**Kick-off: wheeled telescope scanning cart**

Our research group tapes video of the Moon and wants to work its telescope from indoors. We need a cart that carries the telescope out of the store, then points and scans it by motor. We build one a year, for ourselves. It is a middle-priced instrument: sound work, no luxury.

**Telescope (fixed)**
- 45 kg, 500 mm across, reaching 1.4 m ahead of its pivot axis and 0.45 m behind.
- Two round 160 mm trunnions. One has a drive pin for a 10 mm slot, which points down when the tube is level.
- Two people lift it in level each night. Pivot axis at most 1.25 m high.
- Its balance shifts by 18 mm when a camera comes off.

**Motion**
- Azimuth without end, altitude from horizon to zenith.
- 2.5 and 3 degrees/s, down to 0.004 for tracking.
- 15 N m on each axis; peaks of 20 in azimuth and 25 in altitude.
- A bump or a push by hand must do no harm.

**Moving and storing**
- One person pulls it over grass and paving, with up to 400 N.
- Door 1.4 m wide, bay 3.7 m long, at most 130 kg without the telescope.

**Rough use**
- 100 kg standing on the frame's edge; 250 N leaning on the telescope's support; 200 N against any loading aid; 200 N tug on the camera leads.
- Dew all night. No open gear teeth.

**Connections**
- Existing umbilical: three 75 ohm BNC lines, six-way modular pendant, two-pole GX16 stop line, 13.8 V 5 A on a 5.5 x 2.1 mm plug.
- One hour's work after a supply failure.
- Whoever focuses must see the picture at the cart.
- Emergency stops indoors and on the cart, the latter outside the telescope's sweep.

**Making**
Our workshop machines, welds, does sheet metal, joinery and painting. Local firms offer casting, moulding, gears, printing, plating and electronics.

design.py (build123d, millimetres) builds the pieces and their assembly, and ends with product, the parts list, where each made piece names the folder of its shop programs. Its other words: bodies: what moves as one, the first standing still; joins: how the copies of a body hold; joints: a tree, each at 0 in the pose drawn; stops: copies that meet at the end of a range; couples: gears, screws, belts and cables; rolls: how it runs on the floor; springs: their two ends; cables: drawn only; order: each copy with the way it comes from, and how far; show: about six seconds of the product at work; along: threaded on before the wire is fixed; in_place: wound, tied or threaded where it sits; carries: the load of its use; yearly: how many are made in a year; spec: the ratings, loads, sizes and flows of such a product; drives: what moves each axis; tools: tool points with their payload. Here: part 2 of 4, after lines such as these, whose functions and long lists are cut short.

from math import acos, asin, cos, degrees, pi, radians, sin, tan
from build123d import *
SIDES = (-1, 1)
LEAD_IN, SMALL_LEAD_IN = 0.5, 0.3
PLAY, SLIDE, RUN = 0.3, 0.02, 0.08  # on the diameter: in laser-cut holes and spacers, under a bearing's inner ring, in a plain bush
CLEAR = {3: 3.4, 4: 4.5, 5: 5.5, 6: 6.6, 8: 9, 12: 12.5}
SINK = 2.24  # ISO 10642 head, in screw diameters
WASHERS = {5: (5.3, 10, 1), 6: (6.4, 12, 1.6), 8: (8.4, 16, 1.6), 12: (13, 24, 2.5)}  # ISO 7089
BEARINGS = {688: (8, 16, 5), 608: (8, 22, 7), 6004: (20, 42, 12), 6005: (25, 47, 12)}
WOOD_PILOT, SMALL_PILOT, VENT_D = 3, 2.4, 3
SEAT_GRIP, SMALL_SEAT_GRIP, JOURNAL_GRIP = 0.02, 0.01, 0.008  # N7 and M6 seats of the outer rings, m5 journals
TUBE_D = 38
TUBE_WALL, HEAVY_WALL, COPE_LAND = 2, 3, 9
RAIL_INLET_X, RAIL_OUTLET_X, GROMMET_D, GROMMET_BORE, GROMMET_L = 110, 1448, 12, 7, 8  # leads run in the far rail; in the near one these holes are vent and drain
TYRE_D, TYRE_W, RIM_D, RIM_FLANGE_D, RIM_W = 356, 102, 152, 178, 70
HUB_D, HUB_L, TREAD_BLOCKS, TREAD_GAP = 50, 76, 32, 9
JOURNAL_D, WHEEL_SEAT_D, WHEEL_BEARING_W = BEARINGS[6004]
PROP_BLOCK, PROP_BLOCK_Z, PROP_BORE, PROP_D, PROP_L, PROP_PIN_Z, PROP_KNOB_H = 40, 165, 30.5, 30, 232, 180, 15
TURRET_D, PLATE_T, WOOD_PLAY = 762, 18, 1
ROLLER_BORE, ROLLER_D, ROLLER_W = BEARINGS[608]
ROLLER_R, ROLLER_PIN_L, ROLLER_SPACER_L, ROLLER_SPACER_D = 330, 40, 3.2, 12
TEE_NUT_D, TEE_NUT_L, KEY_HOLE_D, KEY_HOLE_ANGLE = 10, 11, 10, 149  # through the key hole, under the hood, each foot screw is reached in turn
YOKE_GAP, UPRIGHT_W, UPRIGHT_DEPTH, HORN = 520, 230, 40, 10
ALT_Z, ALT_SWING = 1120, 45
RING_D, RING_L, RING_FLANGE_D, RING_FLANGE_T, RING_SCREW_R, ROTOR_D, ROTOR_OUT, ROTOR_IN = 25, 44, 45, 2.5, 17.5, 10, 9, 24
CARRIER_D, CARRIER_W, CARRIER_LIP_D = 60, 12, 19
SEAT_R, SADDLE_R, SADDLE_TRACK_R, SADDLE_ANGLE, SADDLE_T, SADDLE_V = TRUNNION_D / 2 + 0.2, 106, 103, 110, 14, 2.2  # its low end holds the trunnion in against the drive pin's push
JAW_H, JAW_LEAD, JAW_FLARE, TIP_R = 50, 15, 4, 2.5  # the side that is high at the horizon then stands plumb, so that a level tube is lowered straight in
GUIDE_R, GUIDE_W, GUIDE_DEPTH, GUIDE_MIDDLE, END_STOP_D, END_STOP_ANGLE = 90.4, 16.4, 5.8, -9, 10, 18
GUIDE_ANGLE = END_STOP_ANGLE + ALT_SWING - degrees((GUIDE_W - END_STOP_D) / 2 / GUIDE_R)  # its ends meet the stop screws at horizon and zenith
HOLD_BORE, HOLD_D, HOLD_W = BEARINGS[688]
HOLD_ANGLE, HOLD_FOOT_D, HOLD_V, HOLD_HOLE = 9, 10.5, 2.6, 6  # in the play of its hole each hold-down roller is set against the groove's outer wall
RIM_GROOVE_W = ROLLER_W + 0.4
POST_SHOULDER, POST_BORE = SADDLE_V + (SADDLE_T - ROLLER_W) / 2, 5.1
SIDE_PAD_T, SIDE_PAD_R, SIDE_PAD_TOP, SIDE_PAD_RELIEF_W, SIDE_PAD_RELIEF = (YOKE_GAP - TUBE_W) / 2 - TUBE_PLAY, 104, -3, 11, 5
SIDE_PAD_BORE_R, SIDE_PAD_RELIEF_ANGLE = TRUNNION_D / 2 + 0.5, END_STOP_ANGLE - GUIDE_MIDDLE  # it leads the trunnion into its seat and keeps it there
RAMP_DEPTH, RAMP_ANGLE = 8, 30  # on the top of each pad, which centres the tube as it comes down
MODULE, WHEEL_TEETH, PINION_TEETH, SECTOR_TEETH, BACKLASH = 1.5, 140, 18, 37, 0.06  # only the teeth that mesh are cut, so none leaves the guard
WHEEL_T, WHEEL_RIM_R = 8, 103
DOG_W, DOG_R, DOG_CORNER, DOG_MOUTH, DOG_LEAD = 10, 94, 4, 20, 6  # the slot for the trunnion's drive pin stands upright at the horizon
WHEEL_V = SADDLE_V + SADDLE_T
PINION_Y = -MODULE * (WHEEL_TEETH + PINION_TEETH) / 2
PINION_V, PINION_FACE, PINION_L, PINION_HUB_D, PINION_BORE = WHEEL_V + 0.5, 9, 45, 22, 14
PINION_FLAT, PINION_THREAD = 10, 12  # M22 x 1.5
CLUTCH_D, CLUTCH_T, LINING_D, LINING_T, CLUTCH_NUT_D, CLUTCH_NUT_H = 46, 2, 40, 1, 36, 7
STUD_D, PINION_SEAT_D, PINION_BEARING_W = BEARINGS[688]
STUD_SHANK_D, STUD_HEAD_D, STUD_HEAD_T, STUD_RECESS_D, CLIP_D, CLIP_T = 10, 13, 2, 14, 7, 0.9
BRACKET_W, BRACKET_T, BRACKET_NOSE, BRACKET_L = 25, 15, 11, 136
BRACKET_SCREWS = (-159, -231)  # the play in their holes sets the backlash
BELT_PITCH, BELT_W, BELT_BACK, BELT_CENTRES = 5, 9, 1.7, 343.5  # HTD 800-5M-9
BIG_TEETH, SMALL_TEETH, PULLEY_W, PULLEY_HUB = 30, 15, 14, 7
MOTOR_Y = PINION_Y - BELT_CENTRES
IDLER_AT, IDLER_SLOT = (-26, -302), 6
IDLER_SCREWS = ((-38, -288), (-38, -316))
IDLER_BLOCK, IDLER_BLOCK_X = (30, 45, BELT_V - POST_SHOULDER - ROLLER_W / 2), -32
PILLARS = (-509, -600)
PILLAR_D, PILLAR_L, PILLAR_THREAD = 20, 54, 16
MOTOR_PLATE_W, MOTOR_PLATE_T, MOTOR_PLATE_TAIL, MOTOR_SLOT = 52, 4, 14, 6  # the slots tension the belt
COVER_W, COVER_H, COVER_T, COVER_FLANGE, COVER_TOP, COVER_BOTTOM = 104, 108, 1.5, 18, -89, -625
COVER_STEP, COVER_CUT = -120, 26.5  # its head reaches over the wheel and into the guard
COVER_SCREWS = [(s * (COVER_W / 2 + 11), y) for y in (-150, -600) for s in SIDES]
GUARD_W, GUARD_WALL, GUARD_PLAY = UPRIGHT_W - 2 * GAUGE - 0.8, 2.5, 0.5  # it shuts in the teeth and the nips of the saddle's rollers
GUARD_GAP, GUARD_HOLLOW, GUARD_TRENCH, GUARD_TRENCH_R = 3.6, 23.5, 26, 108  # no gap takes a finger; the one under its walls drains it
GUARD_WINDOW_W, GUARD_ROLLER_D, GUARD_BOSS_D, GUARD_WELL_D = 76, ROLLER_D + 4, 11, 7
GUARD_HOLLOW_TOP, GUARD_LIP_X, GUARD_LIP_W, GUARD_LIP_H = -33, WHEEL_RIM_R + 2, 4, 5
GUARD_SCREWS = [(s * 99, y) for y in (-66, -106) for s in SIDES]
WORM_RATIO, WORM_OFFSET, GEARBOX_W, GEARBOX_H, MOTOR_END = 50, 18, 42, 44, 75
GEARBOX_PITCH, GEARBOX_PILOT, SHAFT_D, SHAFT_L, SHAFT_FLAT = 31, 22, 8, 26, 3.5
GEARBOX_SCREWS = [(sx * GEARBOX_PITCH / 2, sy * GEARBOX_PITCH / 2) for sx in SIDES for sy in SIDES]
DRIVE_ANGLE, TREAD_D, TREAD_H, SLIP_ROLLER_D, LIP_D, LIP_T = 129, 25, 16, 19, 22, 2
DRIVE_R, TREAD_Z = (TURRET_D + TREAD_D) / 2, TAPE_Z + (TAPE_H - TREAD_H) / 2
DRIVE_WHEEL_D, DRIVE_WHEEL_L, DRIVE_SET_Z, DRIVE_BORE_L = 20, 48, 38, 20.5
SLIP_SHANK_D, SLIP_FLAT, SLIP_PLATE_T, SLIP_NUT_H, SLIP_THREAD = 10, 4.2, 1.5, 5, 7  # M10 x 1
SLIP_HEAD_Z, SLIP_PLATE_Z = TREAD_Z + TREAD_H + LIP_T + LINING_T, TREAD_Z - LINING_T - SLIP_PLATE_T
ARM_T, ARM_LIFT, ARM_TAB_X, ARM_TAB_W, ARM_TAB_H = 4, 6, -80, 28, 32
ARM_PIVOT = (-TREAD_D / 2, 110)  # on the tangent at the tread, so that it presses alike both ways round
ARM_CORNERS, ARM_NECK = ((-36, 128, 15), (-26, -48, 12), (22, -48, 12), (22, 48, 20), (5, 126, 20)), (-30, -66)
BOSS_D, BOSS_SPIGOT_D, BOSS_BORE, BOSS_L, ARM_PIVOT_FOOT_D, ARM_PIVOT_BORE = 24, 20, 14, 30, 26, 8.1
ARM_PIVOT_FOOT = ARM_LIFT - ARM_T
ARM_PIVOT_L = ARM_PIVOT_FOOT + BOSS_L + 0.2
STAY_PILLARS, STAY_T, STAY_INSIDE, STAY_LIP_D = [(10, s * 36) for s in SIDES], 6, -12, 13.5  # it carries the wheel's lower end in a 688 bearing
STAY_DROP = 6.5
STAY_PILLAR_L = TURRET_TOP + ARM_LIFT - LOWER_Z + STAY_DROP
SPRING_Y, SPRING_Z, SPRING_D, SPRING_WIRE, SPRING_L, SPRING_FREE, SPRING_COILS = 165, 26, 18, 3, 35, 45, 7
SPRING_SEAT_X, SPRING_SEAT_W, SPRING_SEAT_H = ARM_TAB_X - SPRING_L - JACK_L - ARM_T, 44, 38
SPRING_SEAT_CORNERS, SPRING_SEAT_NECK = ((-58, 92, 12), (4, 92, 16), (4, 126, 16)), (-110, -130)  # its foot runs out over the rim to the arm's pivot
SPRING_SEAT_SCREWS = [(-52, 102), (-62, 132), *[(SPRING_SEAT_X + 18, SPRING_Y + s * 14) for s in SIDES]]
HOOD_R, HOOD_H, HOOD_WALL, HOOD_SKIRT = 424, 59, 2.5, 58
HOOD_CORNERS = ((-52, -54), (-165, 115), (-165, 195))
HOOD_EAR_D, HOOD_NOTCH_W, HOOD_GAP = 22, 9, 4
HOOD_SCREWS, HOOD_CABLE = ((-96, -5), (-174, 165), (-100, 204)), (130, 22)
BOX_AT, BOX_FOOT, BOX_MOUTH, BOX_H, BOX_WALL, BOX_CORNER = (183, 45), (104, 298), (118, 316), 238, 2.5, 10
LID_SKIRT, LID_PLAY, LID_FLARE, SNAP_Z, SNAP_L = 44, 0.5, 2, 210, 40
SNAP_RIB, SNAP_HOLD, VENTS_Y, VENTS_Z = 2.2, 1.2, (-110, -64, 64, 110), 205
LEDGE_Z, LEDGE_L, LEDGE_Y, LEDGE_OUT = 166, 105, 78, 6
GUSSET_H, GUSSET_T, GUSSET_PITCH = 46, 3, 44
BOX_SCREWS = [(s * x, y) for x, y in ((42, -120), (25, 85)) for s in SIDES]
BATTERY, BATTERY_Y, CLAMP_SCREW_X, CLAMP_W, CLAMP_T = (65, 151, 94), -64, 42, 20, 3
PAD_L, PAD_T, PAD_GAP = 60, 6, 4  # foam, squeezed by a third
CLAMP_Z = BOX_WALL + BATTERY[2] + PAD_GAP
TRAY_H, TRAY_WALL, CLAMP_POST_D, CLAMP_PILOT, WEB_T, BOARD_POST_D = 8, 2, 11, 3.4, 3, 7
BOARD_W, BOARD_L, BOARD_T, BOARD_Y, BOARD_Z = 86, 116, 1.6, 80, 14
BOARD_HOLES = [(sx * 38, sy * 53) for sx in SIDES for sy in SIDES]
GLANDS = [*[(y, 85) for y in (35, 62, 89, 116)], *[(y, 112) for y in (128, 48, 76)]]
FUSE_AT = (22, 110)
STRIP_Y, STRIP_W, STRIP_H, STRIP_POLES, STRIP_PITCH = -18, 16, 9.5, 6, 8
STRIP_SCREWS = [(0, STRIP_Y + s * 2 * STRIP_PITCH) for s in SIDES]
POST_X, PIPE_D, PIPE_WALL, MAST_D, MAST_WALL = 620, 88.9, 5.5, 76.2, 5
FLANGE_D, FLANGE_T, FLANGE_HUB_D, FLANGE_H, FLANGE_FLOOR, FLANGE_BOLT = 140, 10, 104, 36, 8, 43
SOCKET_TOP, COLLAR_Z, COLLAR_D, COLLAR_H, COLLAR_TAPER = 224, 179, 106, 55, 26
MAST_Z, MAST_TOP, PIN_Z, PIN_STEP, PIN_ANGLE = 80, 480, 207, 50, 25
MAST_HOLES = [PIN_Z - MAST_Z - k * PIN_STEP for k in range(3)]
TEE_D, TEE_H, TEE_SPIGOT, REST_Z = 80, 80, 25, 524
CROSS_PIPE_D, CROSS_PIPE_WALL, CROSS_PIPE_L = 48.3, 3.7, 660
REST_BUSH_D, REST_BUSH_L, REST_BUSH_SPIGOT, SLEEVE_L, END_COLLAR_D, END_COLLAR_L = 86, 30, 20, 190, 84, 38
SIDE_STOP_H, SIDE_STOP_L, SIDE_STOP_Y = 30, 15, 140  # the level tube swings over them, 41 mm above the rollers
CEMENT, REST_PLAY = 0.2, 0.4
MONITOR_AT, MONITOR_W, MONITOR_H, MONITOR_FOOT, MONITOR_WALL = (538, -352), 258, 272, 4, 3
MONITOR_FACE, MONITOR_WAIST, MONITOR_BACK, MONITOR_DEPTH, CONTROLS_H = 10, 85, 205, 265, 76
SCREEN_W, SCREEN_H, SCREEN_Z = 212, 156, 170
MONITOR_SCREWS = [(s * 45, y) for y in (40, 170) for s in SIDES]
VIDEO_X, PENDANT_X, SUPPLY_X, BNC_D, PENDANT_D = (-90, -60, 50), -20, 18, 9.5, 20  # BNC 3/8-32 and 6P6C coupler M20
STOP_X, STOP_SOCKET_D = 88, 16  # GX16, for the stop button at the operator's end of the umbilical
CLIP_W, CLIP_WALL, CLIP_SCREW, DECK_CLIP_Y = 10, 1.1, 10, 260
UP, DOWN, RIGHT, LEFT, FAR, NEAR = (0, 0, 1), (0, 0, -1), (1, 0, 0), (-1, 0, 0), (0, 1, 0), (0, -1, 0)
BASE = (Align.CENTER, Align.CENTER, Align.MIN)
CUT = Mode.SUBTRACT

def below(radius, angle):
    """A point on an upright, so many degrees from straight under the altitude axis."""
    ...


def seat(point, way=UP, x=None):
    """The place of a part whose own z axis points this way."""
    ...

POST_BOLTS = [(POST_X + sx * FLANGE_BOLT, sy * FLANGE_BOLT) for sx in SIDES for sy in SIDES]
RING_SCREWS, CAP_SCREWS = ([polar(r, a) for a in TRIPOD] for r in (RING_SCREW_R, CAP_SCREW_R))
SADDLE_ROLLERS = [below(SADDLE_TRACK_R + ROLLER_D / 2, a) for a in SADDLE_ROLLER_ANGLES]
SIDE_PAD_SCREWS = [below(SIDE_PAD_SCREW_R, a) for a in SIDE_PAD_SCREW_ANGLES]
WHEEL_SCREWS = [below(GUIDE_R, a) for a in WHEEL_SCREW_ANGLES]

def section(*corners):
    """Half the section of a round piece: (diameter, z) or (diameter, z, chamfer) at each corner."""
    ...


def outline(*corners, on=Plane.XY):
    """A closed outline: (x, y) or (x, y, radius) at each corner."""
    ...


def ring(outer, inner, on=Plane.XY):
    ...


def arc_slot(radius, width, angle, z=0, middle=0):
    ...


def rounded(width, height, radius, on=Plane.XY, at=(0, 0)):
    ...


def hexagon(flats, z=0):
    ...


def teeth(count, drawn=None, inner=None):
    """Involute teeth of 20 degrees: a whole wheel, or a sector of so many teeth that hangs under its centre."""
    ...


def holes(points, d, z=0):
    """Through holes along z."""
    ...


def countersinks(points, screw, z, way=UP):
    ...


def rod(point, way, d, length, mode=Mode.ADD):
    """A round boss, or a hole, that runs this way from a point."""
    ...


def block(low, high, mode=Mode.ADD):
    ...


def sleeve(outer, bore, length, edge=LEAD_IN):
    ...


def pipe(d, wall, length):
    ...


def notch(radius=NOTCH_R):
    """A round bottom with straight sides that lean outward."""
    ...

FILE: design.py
# Altitude axis


def cradle(rim):
    """The outline of saddle and wheel. It is drawn at the horizon, where its high side is a plumb jaw with a flared, rounded tip, and turned back to mid travel."""
    end, tip = ALT_SWING - SADDLE_ANGLE, 90 + degrees(asin(JAW_H / rim))
    corners = [below(SEAT_R, end), below(rim, end), below(rim, tip), (SEAT_R + JAW_FLARE, JAW_H)]
    with BuildSketch() as shape:
        with BuildLine():
            CenterArc((0, 0), SEAT_R, end - 90, 90 - end)
            Line(*corners[:2])
            CenterArc((0, 0), rim, end - 90, tip - end)
            Polyline(*corners[2:], (SEAT_R, JAW_H - JAW_LEAD), (SEAT_R, 0))
        make_face()
        fillet([shape.vertices().sort_by_distance((*c, 0))[0] for c in corners], TIP_R)
    return shape.sketch.rotate(Axis.Z, -ALT_SWING)


def dog_slot():
    """For the drive pin of the trunnion, with a flared mouth."""
    half = [(DOG_MOUTH / 2, 2 - SEAT_R), (DOG_W / 2, -SEAT_R - DOG_LEAD), (DOG_W / 2, -DOG_R, DOG_CORNER)]
    return outline(*half[::-1], *[(-c[0], *c[1:]) for c in half]).rotate(Axis.Z, -ALT_SWING)


def make_saddle():
    with BuildPart() as saddle:
        extrude(cradle(SADDLE_R), SADDLE_T, dir=UP)
        extrude(ring(2 * SADDLE_R + 2, 2 * SADDLE_TRACK_R, Plane.XY.offset(SADDLE_T / 2)), RIM_GROOVE_W / 2, both=True, mode=CUT)
        extrude(arc_slot(GUIDE_R, GUIDE_W, GUIDE_ANGLE, middle=GUIDE_MIDDLE), GUIDE_DEPTH, dir=UP, mode=CUT)
        holes(WHEEL_SCREWS, 5)
    return saddle.part


def make_hold_down_stud():
    journal, top = HOLD_BORE + JOURNAL_GRIP, HOLD_V + HOLD_W
    with BuildPart() as stud:
        revolve(section((5, 0), (HOLD_FOOT_D, 0, SMALL_LEAD_IN), (HOLD_FOOT_D, HOLD_V), (journal, HOLD_V), (journal, top, SMALL_LEAD_IN), (5, top)), Axis.Z)
    return stud.part


def make_trunnion_roller():
    bore, floor = ROLLER_D - SMALL_SEAT_GRIP, (CARRIER_W - ROLLER_W) / 2
    with BuildPart() as roller:
        revolve(section((CARRIER_LIP_D, 0, LEAD_IN), (CARRIER_D, 0, 1), (CARRIER_D, CARRIER_W, 1), (bore, CARRIER_W, LEAD_IN), (bore, floor), (CARRIER_LIP_D, floor)), Axis.Z)
    return roller.part


def pad_plan():
    with BuildSketch() as plan:
        Circle(SIDE_PAD_R)
        split(bisect_by=Plane.XZ.offset(-SIDE_PAD_TOP))
        add(notch(SIDE_PAD_BORE_R), mode=CUT)
    return plan.sketch


def make_side_pad():
    foot = SIDE_PAD_TOP - RAMP_DEPTH / tan(radians(RAMP_ANGLE))
    with BuildPart() as pad:
        extrude(pad_plan(), SIDE_PAD_T, dir=UP)
        extrude(outline((foot, 0), (SIDE_PAD_TOP, 0), (SIDE_PAD_TOP, RAMP_DEPTH), on=Plane.YZ), SIDE_PAD_R, both=True, mode=CUT)
        extrude(arc_slot(GUIDE_R, SIDE_PAD_RELIEF_W, SIDE_PAD_RELIEF_ANGLE, SIDE_PAD_T), SIDE_PAD_RELIEF, dir=DOWN, mode=CUT)  # over the screws of the hold-down rollers and stops
        countersinks(SIDE_PAD_SCREWS, 4, 0, DOWN)
    return pad.part


def make_roller_post():
    journal, top = ROLLER_BORE - SLIDE, POST_SHOULDER + ROLLER_W - 0.2
    with BuildPart() as post:
        revolve(section((POST_BORE, 0), (ROLLER_SPACER_D, 0, SMALL_LEAD_IN), (ROLLER_SPACER_D, POST_SHOULDER), (journal, POST_SHOULDER),
                        (journal, top, SMALL_LEAD_IN), (POST_BORE, top)), Axis.Z)
    return post.part


def make_elevation_wheel():
    with BuildPart() as wheel:
        extrude(cradle(WHEEL_RIM_R), WHEEL_T, dir=UP)
        extrude(teeth(WHEEL_TEETH, SECTOR_TEETH, DOG_R), WHEEL_T, dir=UP)
        extrude(dog_slot(), WHEEL_T, dir=UP, mode=CUT)
        countersinks(WHEEL_SCREWS, 5, WHEEL_T)
    return wheel.part


def make_pinion():
    w, hub, bore = PINION_BEARING_W, PINION_HUB_D - SLIDE, PINION_SEAT_D - SMALL_SEAT_GRIP
    with BuildPart() as pinion:
        extrude(teeth(PINION_TEETH), PINION_FACE, dir=UP)
        revolve(section((0, PINION_FACE), (hub, PINION_FACE), (hub, PINION_L, LEAD_IN), (0, PINION_L)), Axis.Z)
        revolve(section((0, 0), (bore + 0.6, 0), (bore, 0.3), (bore, w), (PINION_BORE, w), (PINION_BORE, PINION_L - w), (bore, PINION_L - w),
                        (bore, PINION_L - 0.3), (bore + 0.6, PINION_L), (0, PINION_L)), Axis.Z, mode=CUT)
        block((PINION_FLAT, -hub, PINION_FACE), (hub, hub, PINION_L), CUT)  # keys the clutch plates
    return pinion.part


def keyed_plate(outer, shaft, flat, thickness):
    with BuildPart() as plate:
        with BuildSketch():
            Circle(outer / 2)
        extrude(amount=thickness)
        with BuildSketch():
            Circle((shaft + PLAY) / 2)
            split(bisect_by=Plane.YZ.offset(flat + PLAY / 2), keep=Keep.BOTTOM)
        extrude(amount=thickness, mode=CUT)
    return plate.part


def make_clutch_plate():
    return keyed_plate(CLUTCH_D, PINION_HUB_D, PINION_FLAT, CLUTCH_T)


def make_clutch_lining():
    with BuildPart() as lining:
        extrude(ring(LINING_D, PINION_HUB_D + PLAY), LINING_T)
    return lining.part


def make_pinion_stud():
    shank, journal, groove = STUD_SHANK_D + 0.03, STUD_D - SLIDE, PINION_V + PINION_L + 0.1
    with BuildPart() as stud:
        revolve(section((0, 0), (STUD_HEAD_D, 0, 0.3), (STUD_HEAD_D, STUD_HEAD_T), (shank, STUD_HEAD_T), (shank, PINION_V, 0.3), (journal, PINION_V),
                        (journal, groove + 3, LEAD_IN), (0, groove + 3)), Axis.Z)
        extrude(ring(STUD_D + 1, CLIP_D, Plane.XY.offset(groove)), CLIP_T + 0.1, mode=CUT)  # DIN 6799 groove
    return stud.part


def make_pinion_bracket():
    with BuildPart() as bracket:
        block((-BRACKET_W / 2, BRACKET_NOSE - BRACKET_L, 0), (BRACKET_W / 2, BRACKET_NOSE, BRACKET_T))
        with Locations(seat((0, 0, 0), DOWN)):
            CounterBoreHole(STUD_SHANK_D / 2, STUD_RECESS_D / 2, STUD_HEAD_T)
        holes([(0, y - PINION_Y) for y in BRACKET_SCREWS], 6)
    return bracket.part


def make_idler_block():
    with BuildPart() as piece:
        Box(*IDLER_BLOCK, align=BASE)
        holes([(x - IDLER_BLOCK_X, y - IDLER_AT[1]) for x, y in (IDLER_AT, *IDLER_SCREWS)], 5)
    return piece.part


def tapped_pillar(length):
    with BuildPart() as pillar:
        revolve(section((0, 0), (PILLAR_D, 0, LEAD_IN), (PILLAR_D, length, LEAD_IN), (0, length)), Axis.Z)
        holes([(0, 0)], 5)
        rod((0, 0, 0), UP, 6, PILLAR_THREAD, CUT)
        rod((0, 0, length), DOWN, 6, PILLAR_THREAD, CUT)
    return pillar.part


def make_motor_pillar():
    return tapped_pillar(PILLAR_L)


def make_motor_plate():
    half, end = MOTOR_PLATE_W / 2, PILLARS[1] - MOTOR_Y - MOTOR_PLATE_TAIL
    with BuildPart() as plate:
        extrude(outline((-half, half, 6), (-half, end, 6), (half, end, 6), (half, half, 6)), MOTOR_PLATE_T)
        holes([(0, 0)], GEARBOX_PILOT + PLAY)
        with BuildSketch():
            with Locations(*[(0, y - MOTOR_Y) for y in PILLARS]):
                SlotCenterToCenter(MOTOR_SLOT, CLEAR[6], rotation=90)
        extrude(amount=MOTOR_PLATE_T, mode=CUT)
        countersinks(GEARBOX_SCREWS, 4, 0, DOWN)
    return plate.part


def make_drive_cover():
    t, half, brim, h = COVER_T, COVER_W / 2, COVER_W / 2 + COVER_FLANGE, COVER_H
    end = COVER_TOP - 2 * t
    side = [(brim, 0), (brim, t), (half, t, t), (half, h, 2 * t)], [(half - t, h - t, t), (half - t, 0, 2 * t)]
    flip = lambda corners: [(-c[0], *c[1:]) for c in corners]
    with BuildPart() as cover:
        extrude(outline(*side[0], *flip(side[0])[::-1], *flip(side[1])[::-1], *side[1], on=Plane.XZ.offset(-end)), end - COVER_BOTTOM, dir=NEAR)
        block((-brim, COVER_STEP, 0), (brim, COVER_TOP, COVER_CUT), CUT)
        extrude(outline((end, h), (end, h - t), (end + t, h - t, t - 0.01), (end + t, COVER_CUT), (COVER_TOP, COVER_CUT), (COVER_TOP, h, 2 * t - 0.01), on=Plane.YZ),
                half - 3 * t, both=True)
        holes(COVER_SCREWS, CLEAR[3])
    return cover.part


def make_sector_guard():
    t, half, foot, top = GUARD_WALL, GUARD_W / 2, COVER_STEP + GUARD_PLAY, GUARD_TRENCH + GUARD_WALL
    mouth, cover = COVER_TOP + GUARD_PLAY, COVER_W / 2 + GUARD_PLAY
    with BuildPart() as guard:
        extrude(rounded(GUARD_W, HORN - foot, 2, Plane.XY.offset(GUARD_GAP), (0, (HORN + foot) / 2)), top - GUARD_GAP)
        with BuildSketch():
            with Locations((0, foot + t)):
                Rectangle(GUARD_W - 2 * t, GUARD_HOLLOW_TOP - foot - t, align=(Align.CENTER, Align.MIN))
            Circle(GUARD_TRENCH_R + t, mode=CUT)
            with Locations(*SADDLE_ROLLERS):
                Circle(GUARD_ROLLER_D / 2)
        extrude(amount=GUARD_HOLLOW, mode=CUT)
        rod((0, 0, 0), UP, 2 * GUARD_TRENCH_R, GUARD_TRENCH, CUT)
        with Locations(*[(s * (GUARD_LIP_X + GUARD_LIP_W / 2), HORN - GUARD_LIP_H / 2, WHEEL_V + 1) for s in SIDES]):  # close the mouths over the last tooth
            Box(GUARD_LIP_W, GUARD_LIP_H, top - WHEEL_V - 1, align=BASE)
        extrude(notch(), top, dir=UP, mode=CUT)
        block((-GUARD_WINDOW_W / 2, foot, 0), (GUARD_WINDOW_W / 2, mouth, top), CUT)  # round the pinion, under the cover
        block((-cover, foot, GUARD_TRENCH), (cover, mouth, top), CUT)
        for x, y in GUARD_SCREWS:
            rod((x, y, 0), UP, GUARD_BOSS_D, top)
            rod((x, y, t), UP, GUARD_WELL_D, top, CUT)
        holes(GUARD_SCREWS, CLEAR[3])
    return guard.part


# Azimuth drive


def arm_plan(tab_end):
    """The arm seen from above, with its spring tab running out to that x."""
    low, high = SPRING_Y - ARM_TAB_W / 2, SPRING_Y + ARM_TAB_W / 2
    return outline(*ARM_CORNERS, (ARM_NECK[0], high, 6), (tab_end, high), (tab_end, low), (ARM_NECK[1], low, 3))


def make_drive_arm():
    t, start = ARM_T, ARM_TAB_X + 2 * ARM_T + 0.1
    with BuildPart() as arm:
        extrude(arm_plan(start), t)
        extrude(outline((start, 0), (start, t), (ARM_TAB_X + t, t, t), (ARM_TAB_X + t, ARM_TAB_H), (ARM_TAB_X, ARM_TAB_H), (ARM_TAB_X, 0, 2 * t), on=Plane.XZ.offset(-SPRING_Y)),
                ARM_TAB_W / 2, both=True)
        holes([(0, 0)], GEARBOX_PILOT + PLAY)
        holes([ARM_PIVOT], BOSS_SPIGOT_D + PLAY)
        holes(STAY_PILLARS, CLEAR[6])
        countersinks(GEARBOX_SCREWS, 4, 0, DOWN)
        rod((ARM_TAB_X, SPRING_Y, SPRING_Z - ARM_LIFT), RIGHT, CLEAR[6], t, CUT)
    return arm.part


def make_arm_boss():
    with BuildPart() as boss:
        revolve(section((BOSS_BORE, 0, LEAD_IN), (BOSS_SPIGOT_D, 0, LEAD_IN), (BOSS_SPIGOT_D, ARM_T), (BOSS_D, ARM_T), (BOSS_D, BOSS_L, LEAD_IN), (BOSS_BORE, BOSS_L, LEAD_IN)), Axis.Z)
    return boss.part


def make_arm_pivot():
    journal = BOSS_BORE - 0.05
    with BuildPart() as pivot:
        revolve(section((ARM_PIVOT_BORE, 0), (ARM_PIVOT_FOOT_D, 0, LEAD_IN), (ARM_PIVOT_FOOT_D, ARM_PIVOT_FOOT), (journal, ARM_PIVOT_FOOT), (journal, ARM_PIVOT_L, LEAD_IN),
                        (ARM_PIVOT_BORE, ARM_PIVOT_L)), Axis.Z)
    return pivot.part


def make_drive_wheel():
    """The spindle of the friction wheel: its head takes the motor's shaft, its shank the roller and the clutch, its journal the stay's bearing."""
    journal, shank_d, foot, floor = HOLD_BORE + JOURNAL_GRIP, SLIP_SHANK_D - 0.04, -STAY_DROP - HOLD_W - LEAD_IN, DRIVE_WHEEL_L - DRIVE_BORE_L
    with BuildPart() as wheel:
        revolve(section((0, foot), (journal, foot, LEAD_IN), (journal, -STAY_DROP), (shank_d, -STAY_DROP, SMALL_LEAD_IN), (shank_d, SLIP_HEAD_Z),
                        (DRIVE_WHEEL_D, SLIP_HEAD_Z, SMALL_LEAD_IN), (DRIVE_WHEEL_D, DRIVE_WHEEL_L, 1), (SHAFT_D, DRIVE_WHEEL_L, SMALL_LEAD_IN), (SHAFT_D, floor), (0, floor)), Axis.Z)
        rod((0, 0, floor), DOWN, SHAFT_D - 0.2, 2, CUT)
        rod((0, 0, DRIVE_SET_Z), RIGHT, 4, DRIVE_WHEEL_D, CUT)
        block((SLIP_FLAT, -SLIP_SHANK_D, foot), (SLIP_SHANK_D, SLIP_SHANK_D, TREAD_Z), CUT)  # keys the slip plate
    return wheel.part


def make_slip_roller():
    top = TREAD_H + LIP_T
    with BuildPart() as roller:
        revolve(section((SLIP_SHANK_D, 0, SMALL_LEAD_IN), (SLIP_ROLLER_D, 0, LEAD_IN), (SLIP_ROLLER_D, TREAD_H), (LIP_D, TREAD_H), (LIP_D, top, LEAD_IN),
                        (SLIP_SHANK_D, top, SMALL_LEAD_IN)), Axis.Z)
    return roller.part


def make_slip_lining():
    with BuildPart() as lining:
        extrude(ring(DRIVE_WHEEL_D, SLIP_SHANK_D + PLAY), LINING_T)
    return lining.part


def make_slip_plate():
    return keyed_plate(DRIVE_WHEEL_D, SLIP_SHANK_D, SLIP_FLAT, SLIP_PLATE_T)


def make_stay_pillar():
    return tapped_pillar(STAY_PILLAR_L)


def make_wheel_stay():
    x, y = (v + PILLAR_D / 2 for v in STAY_PILLARS[1])
    with BuildPart() as stay:
        extrude(rounded(x - STAY_INSIDE, 2 * y, PILLAR_D / 2, at=((x + STAY_INSIDE) / 2, 0)), STAY_T)
        holes(STAY_PILLARS, CLEAR[6])
        with Locations((0, 0, STAY_T)):
            CounterBoreHole(STAY_LIP_D / 2, (HOLD_D - SMALL_SEAT_GRIP) / 2, HOLD_W)
    return stay.part


def make_arm_spring():
    return pipe(SPRING_D, SPRING_WIRE, SPRING_L)


def seat_plan(tab_end):
    """The foot of the spring seat seen from above, with its tab running out to that x."""
    low, high = SPRING_Y - SPRING_SEAT_W / 2, SPRING_Y + SPRING_SEAT_W / 2
    return outline(*SPRING_SEAT_CORNERS, (SPRING_SEAT_NECK[0], high, 12), (tab_end, high), (tab_end, low), (SPRING_SEAT_NECK[1], low, 6))


def make_spring_seat():
    t, x, start = ARM_T, SPRING_SEAT_X, SPRING_SEAT_X + 2 * ARM_T + 0.1
    with BuildPart() as angle:
        extrude(seat_plan(start), t)
        extrude(outline((start, 0), (start, t), (x + t, t, t), (x + t, SPRING_SEAT_H), (x, SPRING_SEAT_H), (x, 0, 2 * t), on=Plane.XZ.offset(-SPRING_Y)), SPRING_SEAT_W / 2, both=True)
        holes(SPRING_SEAT_SCREWS, CLEAR[4])
        holes([ARM_PIVOT], 8 + PLAY)
        rod((x, SPRING_Y, SPRING_Z), RIGHT, CLEAR[6], t, CUT)
    return angle.part


def hood_plan(inset=0):
    with BuildSketch() as plan:
        Polygon((DRIVE_R, HOOD_CORNERS[0][1]), (DRIVE_R, HOOD_CORNERS[-1][1]), *HOOD_CORNERS[::-1], align=None)
        with Locations((-DRIVE_R, 0)):
            Circle(HOOD_R, mode=Mode.INTERSECT)
        fillet(plan.vertices(), 8)
        if inset:
            offset(amount=-inset)
    return plan.sketch


def make_drive_hood():
    with BuildPart() as hood:
        extrude(hood_plan(), HOOD_H, dir=UP)
        fillet(hood.edges().group_by(Axis.Z)[-1], 4)
        extrude(hood_plan(), HOOD_SKIRT, dir=DOWN)
        rod((-DRIVE_R, 0, 0), DOWN, TURRET_D + 2 * HOOD_GAP, HOOD_SKIRT, CUT)
        for x, y in HOOD_SCREWS:
            rod((x, y, 0), UP, HOOD_EAR_D, HOOD_WALL)
        extrude(hood_plan(HOOD_WALL), HOOD_H - HOOD_WALL, dir=UP, mode=CUT)
        extrude(hood_plan(HOOD_WALL), HOOD_SKIRT, dir=DOWN, mode=CUT)
        holes(HOOD_SCREWS, CLEAR[4])
        extrude(rounded(HOOD_NOTCH_W, 2 * HOOD_CABLE[1] + HOOD_NOTCH_W, 4, Plane.YZ.offset(HOOD_CORNERS[1][0]), (HOOD_CABLE[0], 0)), HOOD_WALL + 1, both=True, mode=CUT)
    return hood.part


# Controller box


def box_size(z):
    return [a + (b - a) * z / BOX_H for a, b in zip(BOX_FOOT, BOX_MOUTH)]


def box_plan(z, grow=0):
    width, length = box_size(z)
    return rounded(width + 2 * grow, length + 2 * grow, BOX_CORNER + grow, Plane.XY.offset(z))


def on_inner_wall(y, z):
    """A place on the outside of the wall that faces the azimuth axis."""
    return seat((-box_size(z)[0] / 2, y, z), (-2 * BOX_H, 0, BOX_FOOT[0] - BOX_MOUTH[0]), FAR)


def on_end_wall(x, z):
    return seat((x, box_size(z)[1] / 2, z), (0, 2 * BOX_H, BOX_FOOT[1] - BOX_MOUTH[1]), RIGHT)


def make_box():
    catch = box_size(SNAP_Z)[0] / 2
    with BuildPart() as box:
        loft([box_plan(0), box_plan(BOX_H)])
        for s in SIDES:
            extrude(outline((s * (catch - 1), SNAP_Z - 0.5), (s * (catch + SNAP_RIB), SNAP_Z - 0.5), (s * (catch + SNAP_RIB), SNAP_Z + 0.5), (s * (catch - 1), SNAP_Z + 7), on=Plane.XZ),
                    SNAP_L / 2, both=True)
            wall = box_size(LEDGE_Z)[0] / 2
            for y in (-LEDGE_Y, LEDGE_Y):
                extrude(outline((s * (wall - 1), LEDGE_Z - 12), (s * (wall + LEDGE_OUT), LEDGE_Z - 3), (s * (wall + LEDGE_OUT), LEDGE_Z), (s * (wall - 1), LEDGE_Z),
                                on=Plane.XZ.offset(y)), LEDGE_L / 2, both=True)
                for k in (-1, 0, 1):
                    extrude(outline((s * (wall - 2), LEDGE_Z - GUSSET_H), (s * (wall + LEDGE_OUT - 1), LEDGE_Z - 3), (s * (wall - 2), LEDGE_Z - 3),
                                    on=Plane.XZ.offset(y + k * GUSSET_PITCH)), GUSSET_T / 2, both=True)
        loft([box_plan(BOX_WALL, -BOX_WALL), box_plan(BOX_H, -BOX_WALL)], mode=CUT)
        for grow, mode in ((1 + 2 * TRAY_WALL, Mode.ADD), (1, CUT)):
            extrude(rounded(BATTERY[0] + grow, BATTERY[1] + grow, 2, Plane.XY.offset(BOX_WALL), (0, BATTERY_Y)), TRAY_H, mode=mode)
        for s in SIDES:
            rod((s * CLAMP_SCREW_X, BATTERY_Y, BOX_WALL), UP, CLAMP_POST_D, CLAMP_Z - BOX_WALL)
            web = [(s * CLAMP_SCREW_X, z) for z in (BOX_WALL, CLAMP_Z)] + [(s * (box_size(z)[0] - BOX_WALL) / 2, z) for z in (CLAMP_Z, BOX_WALL)]
            extrude(outline(*web, on=Plane.XZ.offset(-BATTERY_Y)), WEB_T / 2, both=True)
            rod((s * CLAMP_SCREW_X, BATTERY_Y, CLAMP_Z), DOWN, CLAMP_PILOT, 18, CUT)
        for x, y in BOARD_HOLES:
            rod((x, BOARD_Y + y, BOX_WALL), UP, BOARD_POST_D, BOARD_Z - BOX_WALL)
            rod((x, BOARD_Y + y, BOARD_Z), DOWN, SMALL_PILOT, 10, CUT)
        for x, y in BOX_SCREWS:
            rod((x, y, 0), UP, CLEAR[4], BOX_WALL, CUT)
        for place, d in [(on_end_wall(*FUSE_AT), 12.5)] + [(on_inner_wall(*at), 12.5) for at in GLANDS] + [(on_inner_wall(y, VENTS_Z), 6) for y in VENTS_Y]:
            with Locations(place):
                Cylinder(d / 2, 3 * BOX_WALL, mode=CUT)
    return box.part


def make_box_lid():
    width, length = (size + 2 * LID_PLAY for size in BOX_MOUTH)
    plan = lambda z, grow: rounded(width + 2 * grow, length + 2 * grow, BOX_CORNER + LID_PLAY + grow, Plane.XY.offset(z))
    catch, z = box_size(SNAP_Z)[0] / 2 + SNAP_RIB - SNAP_HOLD, SNAP_Z - BOX_H - 1.1
    with BuildPart() as lid:
        loft([plan(-LID_SKIRT, BOX_WALL + LID_FLARE), plan(BOX_WALL, BOX_WALL)])
        fillet(lid.edges().group_by(Axis.Z)[-1], 3.5)
        extrude(plan(-LID_SKIRT, BOX_WALL + LID_FLARE + 2), 4)
        loft([plan(-LID_SKIRT, LID_FLARE), plan(0, 0)], mode=CUT)
        for s in SIDES:
            extrude(outline((s * (catch + 2.8), z), (s * catch, z), (s * catch, z - 1), (s * (catch + 2.8), z - 7), on=Plane.XZ), SNAP_L / 2, both=True)
    return lid.part

def make_battery_clamp():
    with BuildPart() as clamp:
        extrude(rounded(2 * CLAMP_SCREW_X + 14, CLAMP_W, 4), CLAMP_T)
        holes([(s * CLAMP_SCREW_X, 0) for s in SIDES], CLEAR[4])
    return clamp.part


def make_controller_board():
    with BuildPart() as board:
        extrude(rounded(BOARD_W, BOARD_L, 3), BOARD_T)
        holes(BOARD_HOLES, 3.2)
    return board.part


# Tube rest


def make_post_flange():
    bore, way = PIPE_D + CEMENT, PIPE_D - 2 * PIPE_WALL - 8
    with BuildPart() as flange:
        revolve(section((way, 0, LEAD_IN), (FLANGE_D, 0, LEAD_IN), (FLANGE_D, FLANGE_T, 1), (FLANGE_HUB_D, FLANGE_T), (FLANGE_HUB_D, FLANGE_H, 2), (bore, FLANGE_H, 1),
                        (bore, FLANGE_FLOOR), (way, FLANGE_FLOOR)), Axis.Z)
        holes([(x - POST_X, y) for x, y in POST_BOLTS], CLEAR[6])
    return flange.part


def make_post_socket():
    with BuildPart() as socket:
        extrude(ring(PIPE_D, PIPE_D - 2 * PIPE_WALL), SOCKET_TOP - FLANGE_FLOOR)
        rod((0, -PIPE_D, PIN_Z - FLANGE_FLOOR), FAR, CLEAR[8], 2 * PIPE_D, CUT)
    return socket.part


def make_post_collar():
    bore, guide, step, top = PIPE_D + CEMENT, MAST_D + REST_PLAY, SOCKET_TOP - COLLAR_Z, COLLAR_H + COLLAR_TAPER
    with BuildPart() as collar:
        revolve(section((bore, 0, 1), (COLLAR_D, 0, 2), (COLLAR_D, COLLAR_H), (guide + 8, top), (guide, top, 1), (guide, step), (bore, step)), Axis.Z)
        rod((0, -COLLAR_D, PIN_Z - COLLAR_Z), FAR, CLEAR[8], 2 * COLLAR_D, CUT)
    return collar.part


def make_post_mast():
    with BuildPart() as mast:
        extrude(ring(MAST_D, MAST_D - 2 * MAST_WALL), MAST_TOP - MAST_Z)
        for z in MAST_HOLES:
            rod((0, -MAST_D, z), FAR, CLEAR[8], 2 * MAST_D, CUT)
    return mast.part


def make_post_tee():
    spigot = MAST_D - 2 * MAST_WALL - CEMENT
    with BuildPart() as tee:
        revolve(section((0, -TEE_SPIGOT), (spigot, -TEE_SPIGOT, 1), (spigot, 0), (TEE_D, 0), (TEE_D, TEE_H, 6), (0, TEE_H)), Axis.Z)
        rod((0, -TEE_D, REST_Z - MAST_TOP), FAR, CROSS_PIPE_D + CEMENT, 2 * TEE_D, CUT)
    return tee.part


def make_cross_pipe():
    return pipe(CROSS_PIPE_D, CROSS_PIPE_WALL, CROSS_PIPE_L)


def make_rest_sleeve():
    return pipe(PIPE_D, PIPE_WALL, SLEEVE_L)


def make_side_stop():
    return sleeve(PIPE_D + 2 * SIDE_STOP_H, PIPE_D + CEMENT, SIDE_STOP_L, 2)


def make_rest_bush():
    bore, spigot = CROSS_PIPE_D + REST_PLAY, PIPE_D - 2 * PIPE_WALL - CEMENT
    with BuildPart() as bush:
        revolve(section((bore, -REST_BUSH_L, 1), (REST_BUSH_D, -REST_BUSH_L, 4), (REST_BUSH_D, 0), (spigot, 0), (spigot, REST_BUSH_SPIGOT, 1), (bore, REST_BUSH_SPIGOT, 1)), Axis.Z)
    return bush.part


def make_end_collar():
    bore = CROSS_PIPE_D + CEMENT
    with BuildPart() as collar:
        revolve(section((bore, 0, 1), (END_COLLAR_D, 0, 1), (END_COLLAR_D, END_COLLAR_L, 6), (bore, END_COLLAR_L, 1)), Axis.Z)
        rod((0, 0, END_COLLAR_L / 2), RIGHT, 8, END_COLLAR_D, CUT)
    return collar.part


# Standard parts

KEY = {3: 2, 4: 2.5, 5: 3, 6: 4, 8: 5}
NUTS = {5: (8, 4.7, 6.2), 6: (10, 5.2, 7), 8: (13, 6.8, 9.2), 12: (18, 10.8, 14.4), 16: (24, 14.8, 0)}


def shank(d, length):
    return (d, -length, min(0.1 * d, 0.6)), (0, -length)


def countersunk_screw(d, length):
    with BuildPart() as screw:
        revolve(section((0, 0), (SINK * d, 0), (d, (1 - SINK) * d / 2), *shank(d, length)), Axis.Z)
        extrude(hexagon(KEY[d]), -0.44 * d, mode=CUT)
    return screw.part


def button_screw(d, length):
    head, high = {3: 5.7, 4: 7.6, 5: 9.5, 6: 10.5, 8: 14}[d], 0.55 * d
    with BuildPart() as screw:
        revolve(section((0, high), (0.42 * head, high), (0.9 * head, 0.4 * high), (head, 0.15 * high), (head, 0), (d, 0), *shank(d, length)), Axis.Z)
        extrude(hexagon(KEY[d], high), -0.3 * d, mode=CUT)
    return screw.part


def cap_screw(d, length):
    head = {5: 8.5, 6: 10, 8: 13}[d]
    with BuildPart() as screw:
        revolve(section((0, d), (head, d, 0.1 * d), (head, 0), (d, 0), *shank(d, length)), Axis.Z)
        extrude(hexagon(KEY[d] + 1, d), -0.55 * d, mode=CUT)
    return screw.part


def hex_bolt(d, length):
    with BuildPart() as bolt:
        extrude(hexagon(NUTS[d][0]), {6: 4, 8: 5.3, 12: 7.5}[d])
        revolve(section((0, 0), (d, 0), *shank(d, length)), Axis.Z)
    return bolt.part


def set_screw(d, length):
    with BuildPart() as screw:
        revolve(section((0, 0), (d, 0), *shank(d, length)), Axis.Z)
        extrude(hexagon(d / 2), -0.39 * length, mode=CUT)
    return screw.part


def tapping_screw(d, length):
    head, high = 1.9 * d, 0.83 * d
    with BuildPart() as screw:
        revolve(section((0, high), (0.66 * head, high), (head, 0.58 * high), (head, 0), (d, 0), (d, 0.8 * d - length), (0.2 * d, -length), (0, -length)), Axis.Z)
        for a, b in ((0.5 * d, 0.1 * d), (0.1 * d, 0.5 * d)):
            block((-a, -b, 0.46 * high), (a, b, high), CUT)
    return screw.part


def nut(d, flats=None, high=None):
    with BuildPart() as piece:
        extrude(hexagon(flats or NUTS[d][0]), high or NUTS[d][1])
        holes([(0, 0)], d)
    return piece.part


def lock_nut(d):
    flats, high, top = NUTS[d]
    with BuildPart() as piece:
        extrude(hexagon(flats), high)
        revolve(section((0, high), (0.94 * flats, high), (0.8 * flats, top), (0, top)), Axis.Z)
        holes([(0, 0)], d)
    return piece.part


def washer(d, series=WASHERS):
    bore, outer, thick = series[d]
    return pipe(outer, (outer - bore) / 2, thick)


def bearing(number):
    """The inner and the outer ring; the outer one carries the seals."""
    bore, outer, wide = BEARINGS[number]
    land = bore + 0.32 * (outer - bore)
    with BuildPart() as outer_ring:
        revolve(section((land + 0.6, 0), (outer, 0, 0.3), (outer, wide, 0.3), (land + 0.6, wide)), Axis.Z)
    return pipe(land, (land - bore) / 2, wide), outer_ring.part


def make_roller_pin():
    with BuildPart() as pin:
        revolve(section((0, 0), (ROLLER_BORE, 0, 0.8), (ROLLER_BORE, ROLLER_PIN_L, 0.8), (0, ROLLER_PIN_L)), Axis.Z)
    return pin.part


def shaft_nut(d, outer, high):
    with BuildPart() as piece:
        revolve(section((d, 0), (outer - 6, 0), (outer, high / 5), (outer, high), (d, high)), Axis.Z)
        with PolarLocations(outer / 2, 4):
            Box(4, 5, 20, mode=CUT)
    return piece.part


def make_prop_knob():
    with BuildPart() as knob:
        revolve(section((8, 0), (16, 0), (32, 4), (32, PROP_KNOB_H, 1.5), (8, PROP_KNOB_H)), Axis.Z)
    return knob.part


def make_tee_nut():
    with BuildPart() as piece:  # its prongs are left undrawn
        revolve(section((8, -1.5), (22, -1.5), (22, 0), (TEE_NUT_D, 0), (TEE_NUT_D, TEE_NUT_L, SMALL_LEAD_IN), (8, TEE_NUT_L)), Axis.Z)
    return piece.part


def disc_spring(outer, bore, thick, high):
    """Pressed to that height; it stands on its outer rim."""
    with BuildPart() as spring:
        revolve(section((outer, 0), (outer, thick), (bore + 1, high), (bore, high), (bore, high - thick), (outer - 1, 0)), Axis.Z)
    return spring.part


def make_pinion_clip():
    with BuildPart() as clip:
        extrude(ring(14, CLIP_D), CLIP_T)
        extrude(outline((0, -2.9), (7, -2.9), (7, 2.9), (0, 2.9)), CLIP_T, mode=CUT)
    return clip.part


def tube_plug(d, wall=TUBE_WALL):
    bore = d - 2 * wall
    with BuildPart() as plug:
        revolve(section((0, 4), (d, 4, 1.5), (d, 0), (bore - 2, 0), (bore - 2, -13, 0.5), (bore - 9, -13), (bore - 9, 1), (0, 1)), Axis.Z)
        for z in (-4, -8, -12):
            extrude(ring(bore + 1, bore - 5, Plane.XY.offset(z)), 2, dir=UP)  # ribs, squeezed by the tube
    return plug.part


def make_drive_tread():
    return pipe(TREAD_D, (TREAD_D - SLIP_ROLLER_D + 0.6) / 2, TREAD_H)  # stretched by 3 % over the roller's knurl


def make_cable_tie():
    with BuildPart() as tie:
        extrude(ring(TUBE_D + 2.4, TUBE_D), 6, both=True)
        block((TUBE_D / 2 + 0.5, -4, -7), (TUBE_D / 2 + 7, 4, 7))
        block((TUBE_D / 2 + 3, -40, -4), (TUBE_D / 2 + 4.2, 0, 4))
    return tie.part


def make_gland():
    with BuildPart() as gland:
        revolve(section((0, -8), (12, -8), (12, 5.5), (16.8, 5.5), (16.8, 16), (12, 22), (0, 22)), Axis.Z)
        extrude(hexagon(15), 3.5)
        holes([(0, 0)], 5.2)
    return gland.part


def make_rail_grommet():
    with BuildPart() as grommet:  # squeezed by its hole
        revolve(section((GROMMET_BORE, -GROMMET_L), (GROMMET_D + 0.6, -GROMMET_L, LEAD_IN), (GROMMET_D + 0.6, 0), (GROMMET_D + 4, 0), (GROMMET_D + 4, 2, 1), (GROMMET_BORE, 2, 1)), Axis.Z)
    return grommet.part


def make_video_socket():
    with BuildPart() as socket:
        revolve(section((0, 6), (8.2, 6), (8.2, 14), (9.6, 14), (9.6, 2), (12.7, 2), (12.7, 0), (BNC_D, 0), (BNC_D, -9), (6, -9), (6, -14), (0, -14)), Axis.Z)
        for s in SIDES:
            rod((s * 4.5, 0, 10), (s, 0, 0), 2, 1.2)
    return socket.part


def make_camera_socket():
    """An elbow, so that the camera's plug goes on from the side, clear of the lead loop."""
    with BuildPart() as socket:
        revolve(section((0, 16), (12.7, 16, 1), (12.7, 0), (BNC_D, 0), (BNC_D, -9), (6, -9), (6, -14), (0, -14)), Axis.Z)
        rod((0, 0, 9), NEAR, 9.6, 22)
        rod((0, -22, 9), FAR, 8.2, 8, CUT)
        for s in SIDES:
            rod((s * 4.5, -18, 9), (s, 0, 0), 2, 1.2)
    return socket.part


def make_pendant_socket():
    with BuildPart() as socket:
        revolve(section((0, 4), (26, 4, 1), (26, 0), (PENDANT_D, 0), (PENDANT_D, -12), (17, -12), (17, -24), (0, -24)), Axis.Z)
        block((-5, -4, -9), (5, 4, 4), CUT)
    return socket.part


def make_supply_socket():
    with BuildPart() as socket:
        revolve(section((0, 0), (2, 0), (2, -7), (5.6, -7), (5.6, 2), (10, 2), (10, 0), (8, 0), (8, -8), (6.5, -8), (6.5, -13), (0, -13)), Axis.Z)
    return socket.part


def make_stop_socket():
    d = STOP_SOCKET_D
    with BuildPart() as socket:
        revolve(section((0, -3), (d - 3, -3), (d - 3, 8), (d, 8, LEAD_IN), (d, 2), (19, 2), (19, 0), (d, 0), (d, -11), (0, -11)), Axis.Z)
        for s in SIDES:
            rod((s * 3, 0, 5), DOWN, 2.4, 21)
    return socket.part


def make_pilot_lamp():
    with BuildPart() as lamp:
        revolve(section((0, 5), (6, 5, 1.5), (6, 2), (10, 2, LEAD_IN), (10, 0), (8, 0), (8, -14), (0, -14)), Axis.Z)
        for s in SIDES:
            block((s * 2 - 1, -0.3, -19), (s * 2 + 1, 0.3, -14))
    return lamp.part


def pole_y(n):
    return STRIP_Y + (n - (STRIP_POLES - 1) / 2) * STRIP_PITCH


def make_terminal_strip():
    with BuildPart() as strip:
        extrude(rounded(STRIP_W, STRIP_POLES * STRIP_PITCH, 1, at=(0, STRIP_Y)), STRIP_H)
        for x, y in [(s * STRIP_W / 4, pole_y(n)) for n in range(STRIP_POLES) for s in SIDES]:
            rod((x, y, STRIP_H), UP, 5, 4)
            rod((x, y, STRIP_H + 1), UP, 3.4, 3, CUT)
        holes(STRIP_SCREWS, CLEAR[3])
    return strip.part


def make_main_switch():
    with BuildPart() as switch:
        block((-6.5, -4, -13), (6.5, 4, -BOX_WALL))
        block((-5, -0.4, -18), (5, 0.4, -13))
        revolve(section((0, -BOX_WALL), (6, -BOX_WALL), (6, 5), (2.7, 5), (3.2, 15, 1), (0, 15)), Axis.Z)
    return switch.part


def make_stop_button():
    with BuildPart() as button:
        revolve(section((0, 22), (32, 22, 4), (32, 13), (16, 10), (16, 6), (22, 6), (22, 0), (16, 0), (16, -14), (15, -14), (15, -28), (0, -28)), Axis.Z)
        for s in SIDES:
            block((s * 4 - 1.4, -0.3, -35), (s * 4 + 1.4, 0.3, -28))
    return button.part


def make_fuse_holder():
    with BuildPart() as holder:
        revolve(section((0, 11), (13, 11, 1), (13, 2.5), (16, 2.5), (16, 0), (12, 0), (12, -11), (10, -11), (10, -27), (0, -27)), Axis.Z)
        for s in SIDES:
            block((s * 3 - 1.4, -0.3, -33), (s * 3 + 1.4, 0.3, -27))
    return holder.part


def cable_clip(d):
    with BuildPart() as clip:
        extrude(rounded(CLIP_SCREW + 5, CLIP_W, 1, at=((CLIP_SCREW + 5) / 2, 0)), 2 * CLIP_WALL)
        rod((0, -CLIP_W / 2, d / 2 + CLIP_WALL), FAR, d + 2 * CLIP_WALL, CLIP_W)
        rod((0, -CLIP_W / 2, d / 2 + CLIP_WALL), FAR, d, CLIP_W, CUT)
        holes([(CLIP_SCREW, 0)], CLEAR[4])
    return clip.part


def make_battery_pad():
    with BuildPart() as pad:
        Box(PAD_L, CLAMP_W, PAD_T, align=BASE)
    return pad.part


def make_battery():
    with BuildPart() as battery:
        extrude(rounded(BATTERY[0], BATTERY[1], 3), BATTERY[2])
        for s in SIDES:
            block((s * 22 - 2.4, BATTERY[1] / 2 - 14, BATTERY[2]), (s * 22 + 2.4, BATTERY[1] / 2 - 13.2, BATTERY[2] + 7))
    return battery.part


# Bought units


def make_geared_stepper():
    half = GEARBOX_W / 2
    with BuildPart() as unit:
        extrude(rounded(GEARBOX_W + WORM_OFFSET, GEARBOX_W + 6, 4, at=(-WORM_OFFSET / 2, 3)), GEARBOX_H)
        rod((0, 0, 0), DOWN, GEARBOX_PILOT, 2)
        with BuildSketch(Plane.XZ.offset(-half - 6)) as motor:
            with Locations((-WORM_OFFSET, GEARBOX_H / 2)):
                Rectangle(GEARBOX_W, GEARBOX_W)
            chamfer(motor.vertices(), 4)
        extrude(amount=half + 6 - MOTOR_END)
        block((-WORM_OFFSET - 8, MOTOR_END, GEARBOX_H / 2 - 3), (8 - WORM_OFFSET, MOTOR_END + 6, GEARBOX_H / 2 + 3))  # JST PH socket
        rod((0, 0, -2), UP, SHAFT_D + 0.03, 32, CUT)
        for x, y in GEARBOX_SCREWS:
            rod((x, y, 0), UP, 4, 10, CUT)
    return unit.part


def make_stepper_shaft():
    journal = SHAFT_D - 0.03
    with BuildPart() as shaft:
        revolve(section((0, -SHAFT_L), (journal, -SHAFT_L, LEAD_IN), (journal, 30), (0, 30)), Axis.Z)
        block((SHAFT_FLAT, -4, -SHAFT_L), (5, 4, -6), CUT)
    return shaft.part


def make_slip_ring():
    with BuildPart() as case:
        revolve(section((ROTOR_D + 0.1, 0), (RING_FLANGE_D, 0), (RING_FLANGE_D, RING_FLANGE_T), (RING_D, RING_FLANGE_T), (RING_D, RING_L, 1), (0, RING_L), (0, ROTOR_IN),
                        (ROTOR_D + 0.1, ROTOR_IN)), Axis.Z)
        holes(RING_SCREWS, CLEAR[3])
    return case.part


def make_slip_ring_rotor():
    with BuildPart() as rotor:
        revolve(section((0, -ROTOR_OUT), (ROTOR_D, -ROTOR_OUT, LEAD_IN), (ROTOR_D, ROTOR_IN - 0.2), (0, ROTOR_IN - 0.2)), Axis.Z)
    return rotor.part


def pulley_radius(count):
    return count * BELT_PITCH / (2 * pi) - 0.57  # HTD 5M


def pulley(count, bore, hub=0):
    d = 2 * pulley_radius(count)
    with BuildPart() as wheel:
        revolve(section((0, 0), (d + 5, 0), (d + 5, 1.5), (d, 1.5), (d, PULLEY_W - 1.5), (d + 5, PULLEY_W - 1.5), (d + 5, PULLEY_W), (0, PULLEY_W)), Axis.Z)
        with BuildSketch(Plane.XY.offset(1.5)):
            with PolarLocations(d / 2 - 0.5, count):
                Circle(1.6)
        extrude(amount=PULLEY_W - 3, mode=CUT)
        if hub:
            rod((0, 0, PULLEY_W), UP, hub, PULLEY_HUB)
            rod((0, 0, PULLEY_W + PULLEY_HUB / 2), RIGHT, 4, hub, CUT)
        with Locations(seat((0, 0, 0), DOWN)):
            CounterSinkHole(bore / 2, bore / 2 + SMALL_LEAD_IN, counter_sink_angle=90)
    return wheel.part


def belt_run(out):
    """The loop round pinion pulley, idler and motor pulley, that far out from the pulleys' rims."""
    wheels = [(Vector(0, PINION_Y), pulley_radius(BIG_TEETH) + out), (Vector(*IDLER_AT), out - ROLLER_D / 2 - BELT_BACK), (Vector(0, MOTOR_Y), pulley_radius(SMALL_TEETH) + out)]
    spans = []
    for (a, ra), (b, rb) in zip(wheels, wheels[1:] + wheels[:1]):
        normal = (b - a).normalized().rotate(Axis.Z, -degrees(acos((ra - rb) / (b - a).length)))
        spans.append((a + normal * ra, b + normal * rb))
    with BuildSketch() as loop:
        with BuildLine():
            for (start, end), (after, _) in zip(spans, spans[1:] + spans[:1]):
                Line(start, end)
                TangentArc(end, after, tangent=end - start)
        make_face()
    return loop.sketch


def make_belt():
    with BuildPart() as belt:  # its teeth are left undrawn
        extrude(belt_run(BELT_BACK), BELT_W / 2, both=True)
        extrude(belt_run(0), BELT_W / 2, both=True, mode=CUT)
    return belt.part


def make_tyre():
    bead, lip, top, half = RIM_D / 2, RIM_FLANGE_D / 2, TYRE_D / 2, RIM_W / 2
    with BuildPart() as tyre:
        with BuildSketch(Plane.XZ):
            with BuildLine():
                Polyline((lip, half - 8), (bead, half - 8), (bead, half), (lip, half))
                ThreePointArc((lip, half), (top - 50, TYRE_W / 2), (top - 11, half + 1))
                ThreePointArc((lip, half - 8), (top - 50, TYRE_W / 2 - 6), (top - 18, half - 3))
                mirror(about=Plane.XZ)
                ThreePointArc((top - 11, half + 1), (top, 0), (top - 11, -half - 1))
                ThreePointArc((top - 18, half - 3), (top - 9, 0), (top - 18, 3 - half))
            make_face()
            for z, depth in ((7, 4), (21, 7)):
                with Locations((top, z), (top, -z)):
                    Rectangle(2 * depth, 3.5, mode=CUT)
        revolve(axis=Axis.Z)
        gaps = []
        for s in SIDES:  # the blocks on the shoulders, staggered
            profile = outline((top - 8, s * 22), (top - 14, s * (half - 0.5)), (top - 30, s * (half + 11)), (top - 30, s * TYRE_W), (top, s * TYRE_W), (top, s * 22), on=Plane.XZ)
            gap = extrude(profile, TREAD_GAP / 2, both=True, mode=Mode.PRIVATE)
            gaps += [gap.rotate(Axis.Z, (k + s / 4) * 360 / TREAD_BLOCKS) for k in range(TREAD_BLOCKS)]
        add(gaps, mode=CUT)
    return tyre.part


def make_rim():
    half, end, web, lip, bore = RIM_W / 2, HUB_L / 2, 2, RIM_FLANGE_D, WHEEL_SEAT_D - SEAT_GRIP
    one = [(36, end - WHEEL_BEARING_W), (bore, end - WHEEL_BEARING_W), (bore, end, LEAD_IN), (HUB_D, end, 1), (HUB_D, 8), (HUB_D + 12, web), (RIM_D - 30, web),
           (RIM_D - 4, 18), (RIM_D - 4, half + 2), (lip, half + 2), (lip, half), (RIM_D, half), (RIM_D, 16)]
    with BuildPart() as rim:
        revolve(section(*one, (RIM_D - 27, 0), *[(c[0], -c[1], *c[2:]) for c in one[::-1]]), Axis.Z)
        with BuildSketch():
            with PolarLocations(45, 4, 45):
                RegularPolygon(7.5, 6)
        extrude(amount=8, both=True)
        rod((RIM_D / 2 - 9, 0, 10), (-0.5, 0, 1), 8, 26)  # valve
    return rim.part


def across_monitor(y, width, low, high, radius):
    return rounded(width, high - low, radius, Plane.XZ.offset(-y), (0, (low + high) / 2))


def cabinet_body(wall):
    w, low, high = MONITOR_W - 2 * wall, MONITOR_FOOT + wall, MONITOR_H - wall
    with BuildPart() as body:
        loft([across_monitor(MONITOR_FACE, w, low, high, 10 - wall), across_monitor(MONITOR_WAIST, w, low, high, 10 - wall),
              across_monitor(MONITOR_BACK - wall, w - 26, low, high - 26, 14 - wall)], ruled=True)
        loft([across_monitor(MONITOR_BACK - wall, 140 - 2 * wall, SCREEN_Z - 70 + wall, SCREEN_Z + 55 - wall, 14 - wall),
              across_monitor(MONITOR_DEPTH - wall, 100 - 2 * wall, SCREEN_Z - 45 + wall, SCREEN_Z + 35 - wall, 14 - wall)])
    return body.part


def make_monitor_cabinet():
    with BuildPart() as cabinet:
        add(cabinet_body(0))
        add(cabinet_body(MONITOR_WALL), mode=CUT)
        for x, y in MONITOR_SCREWS:
            rod((x, y, 0), UP, 20, 14)
            rod((x, y, 0), UP, 5, 14, CUT)
        for k in range(5):
            block((-MONITOR_W, 28 + 10 * k, 95), (MONITOR_W, 31 + 10 * k, 185), CUT)
        for k in range(6):
            block((-MONITOR_W, 110 + 13 * k, 30), (MONITOR_W, 114 + 13 * k, 75), CUT)
    return cabinet.part


def make_monitor_trim():
    with BuildPart() as trim:
        extrude(across_monitor(0, MONITOR_W, CONTROLS_H, MONITOR_H, 10), MONITOR_FACE, dir=FAR)
        extrude(across_monitor(0, MONITOR_W - 4, CONTROLS_H + 2, MONITOR_H - 2, 8), MONITOR_FACE, dir=FAR, mode=CUT)
    return trim.part


def make_monitor_bezel():
    window = lambda y, grow: across_monitor(y, SCREEN_W + 2 * grow, SCREEN_Z - SCREEN_H / 2 - grow, SCREEN_Z + SCREEN_H / 2 + grow, 14 + grow)
    with BuildPart() as bezel:
        extrude(across_monitor(-1, MONITOR_W - 4, CONTROLS_H + 2, MONITOR_H - 2, 8), MONITOR_FACE + 1, dir=FAR)
        loft([window(-1, 7), window(MONITOR_FACE, 0)], mode=CUT)
    return bezel.part


def make_monitor_panel():
    with BuildPart() as panel:
        extrude(across_monitor(-3, MONITOR_W, MONITOR_FOOT, CONTROLS_H, 6), MONITOR_FACE + 3, dir=FAR)
        chamfer(panel.edges().group_by(Axis.Y)[0], 3)
        for k in range(5):
            block((-105, -3, 20 + 9 * k), (-15, -1.5, 23 + 9 * k), CUT)
        rod((-117, -3, 44), FAR, 7, 8, CUT)
    return panel.part


def make_monitor_knob():
    with BuildPart() as knob:
        revolve(section((0, 0), (28, 0), (28, 3), (22, 4), (20, 15, 1.5), (0, 15)), Axis.Z)
    return knob.part


def make_monitor_handle():
    with BuildPart() as handle:
        extrude(outline((-60, 0), (-48, 0), (-48, 18, 4), (48, 18, 4), (48, 0), (60, 0), (60, 28, 8), (-60, 28, 8), on=Plane.XZ), 9, both=True)
    return handle.part
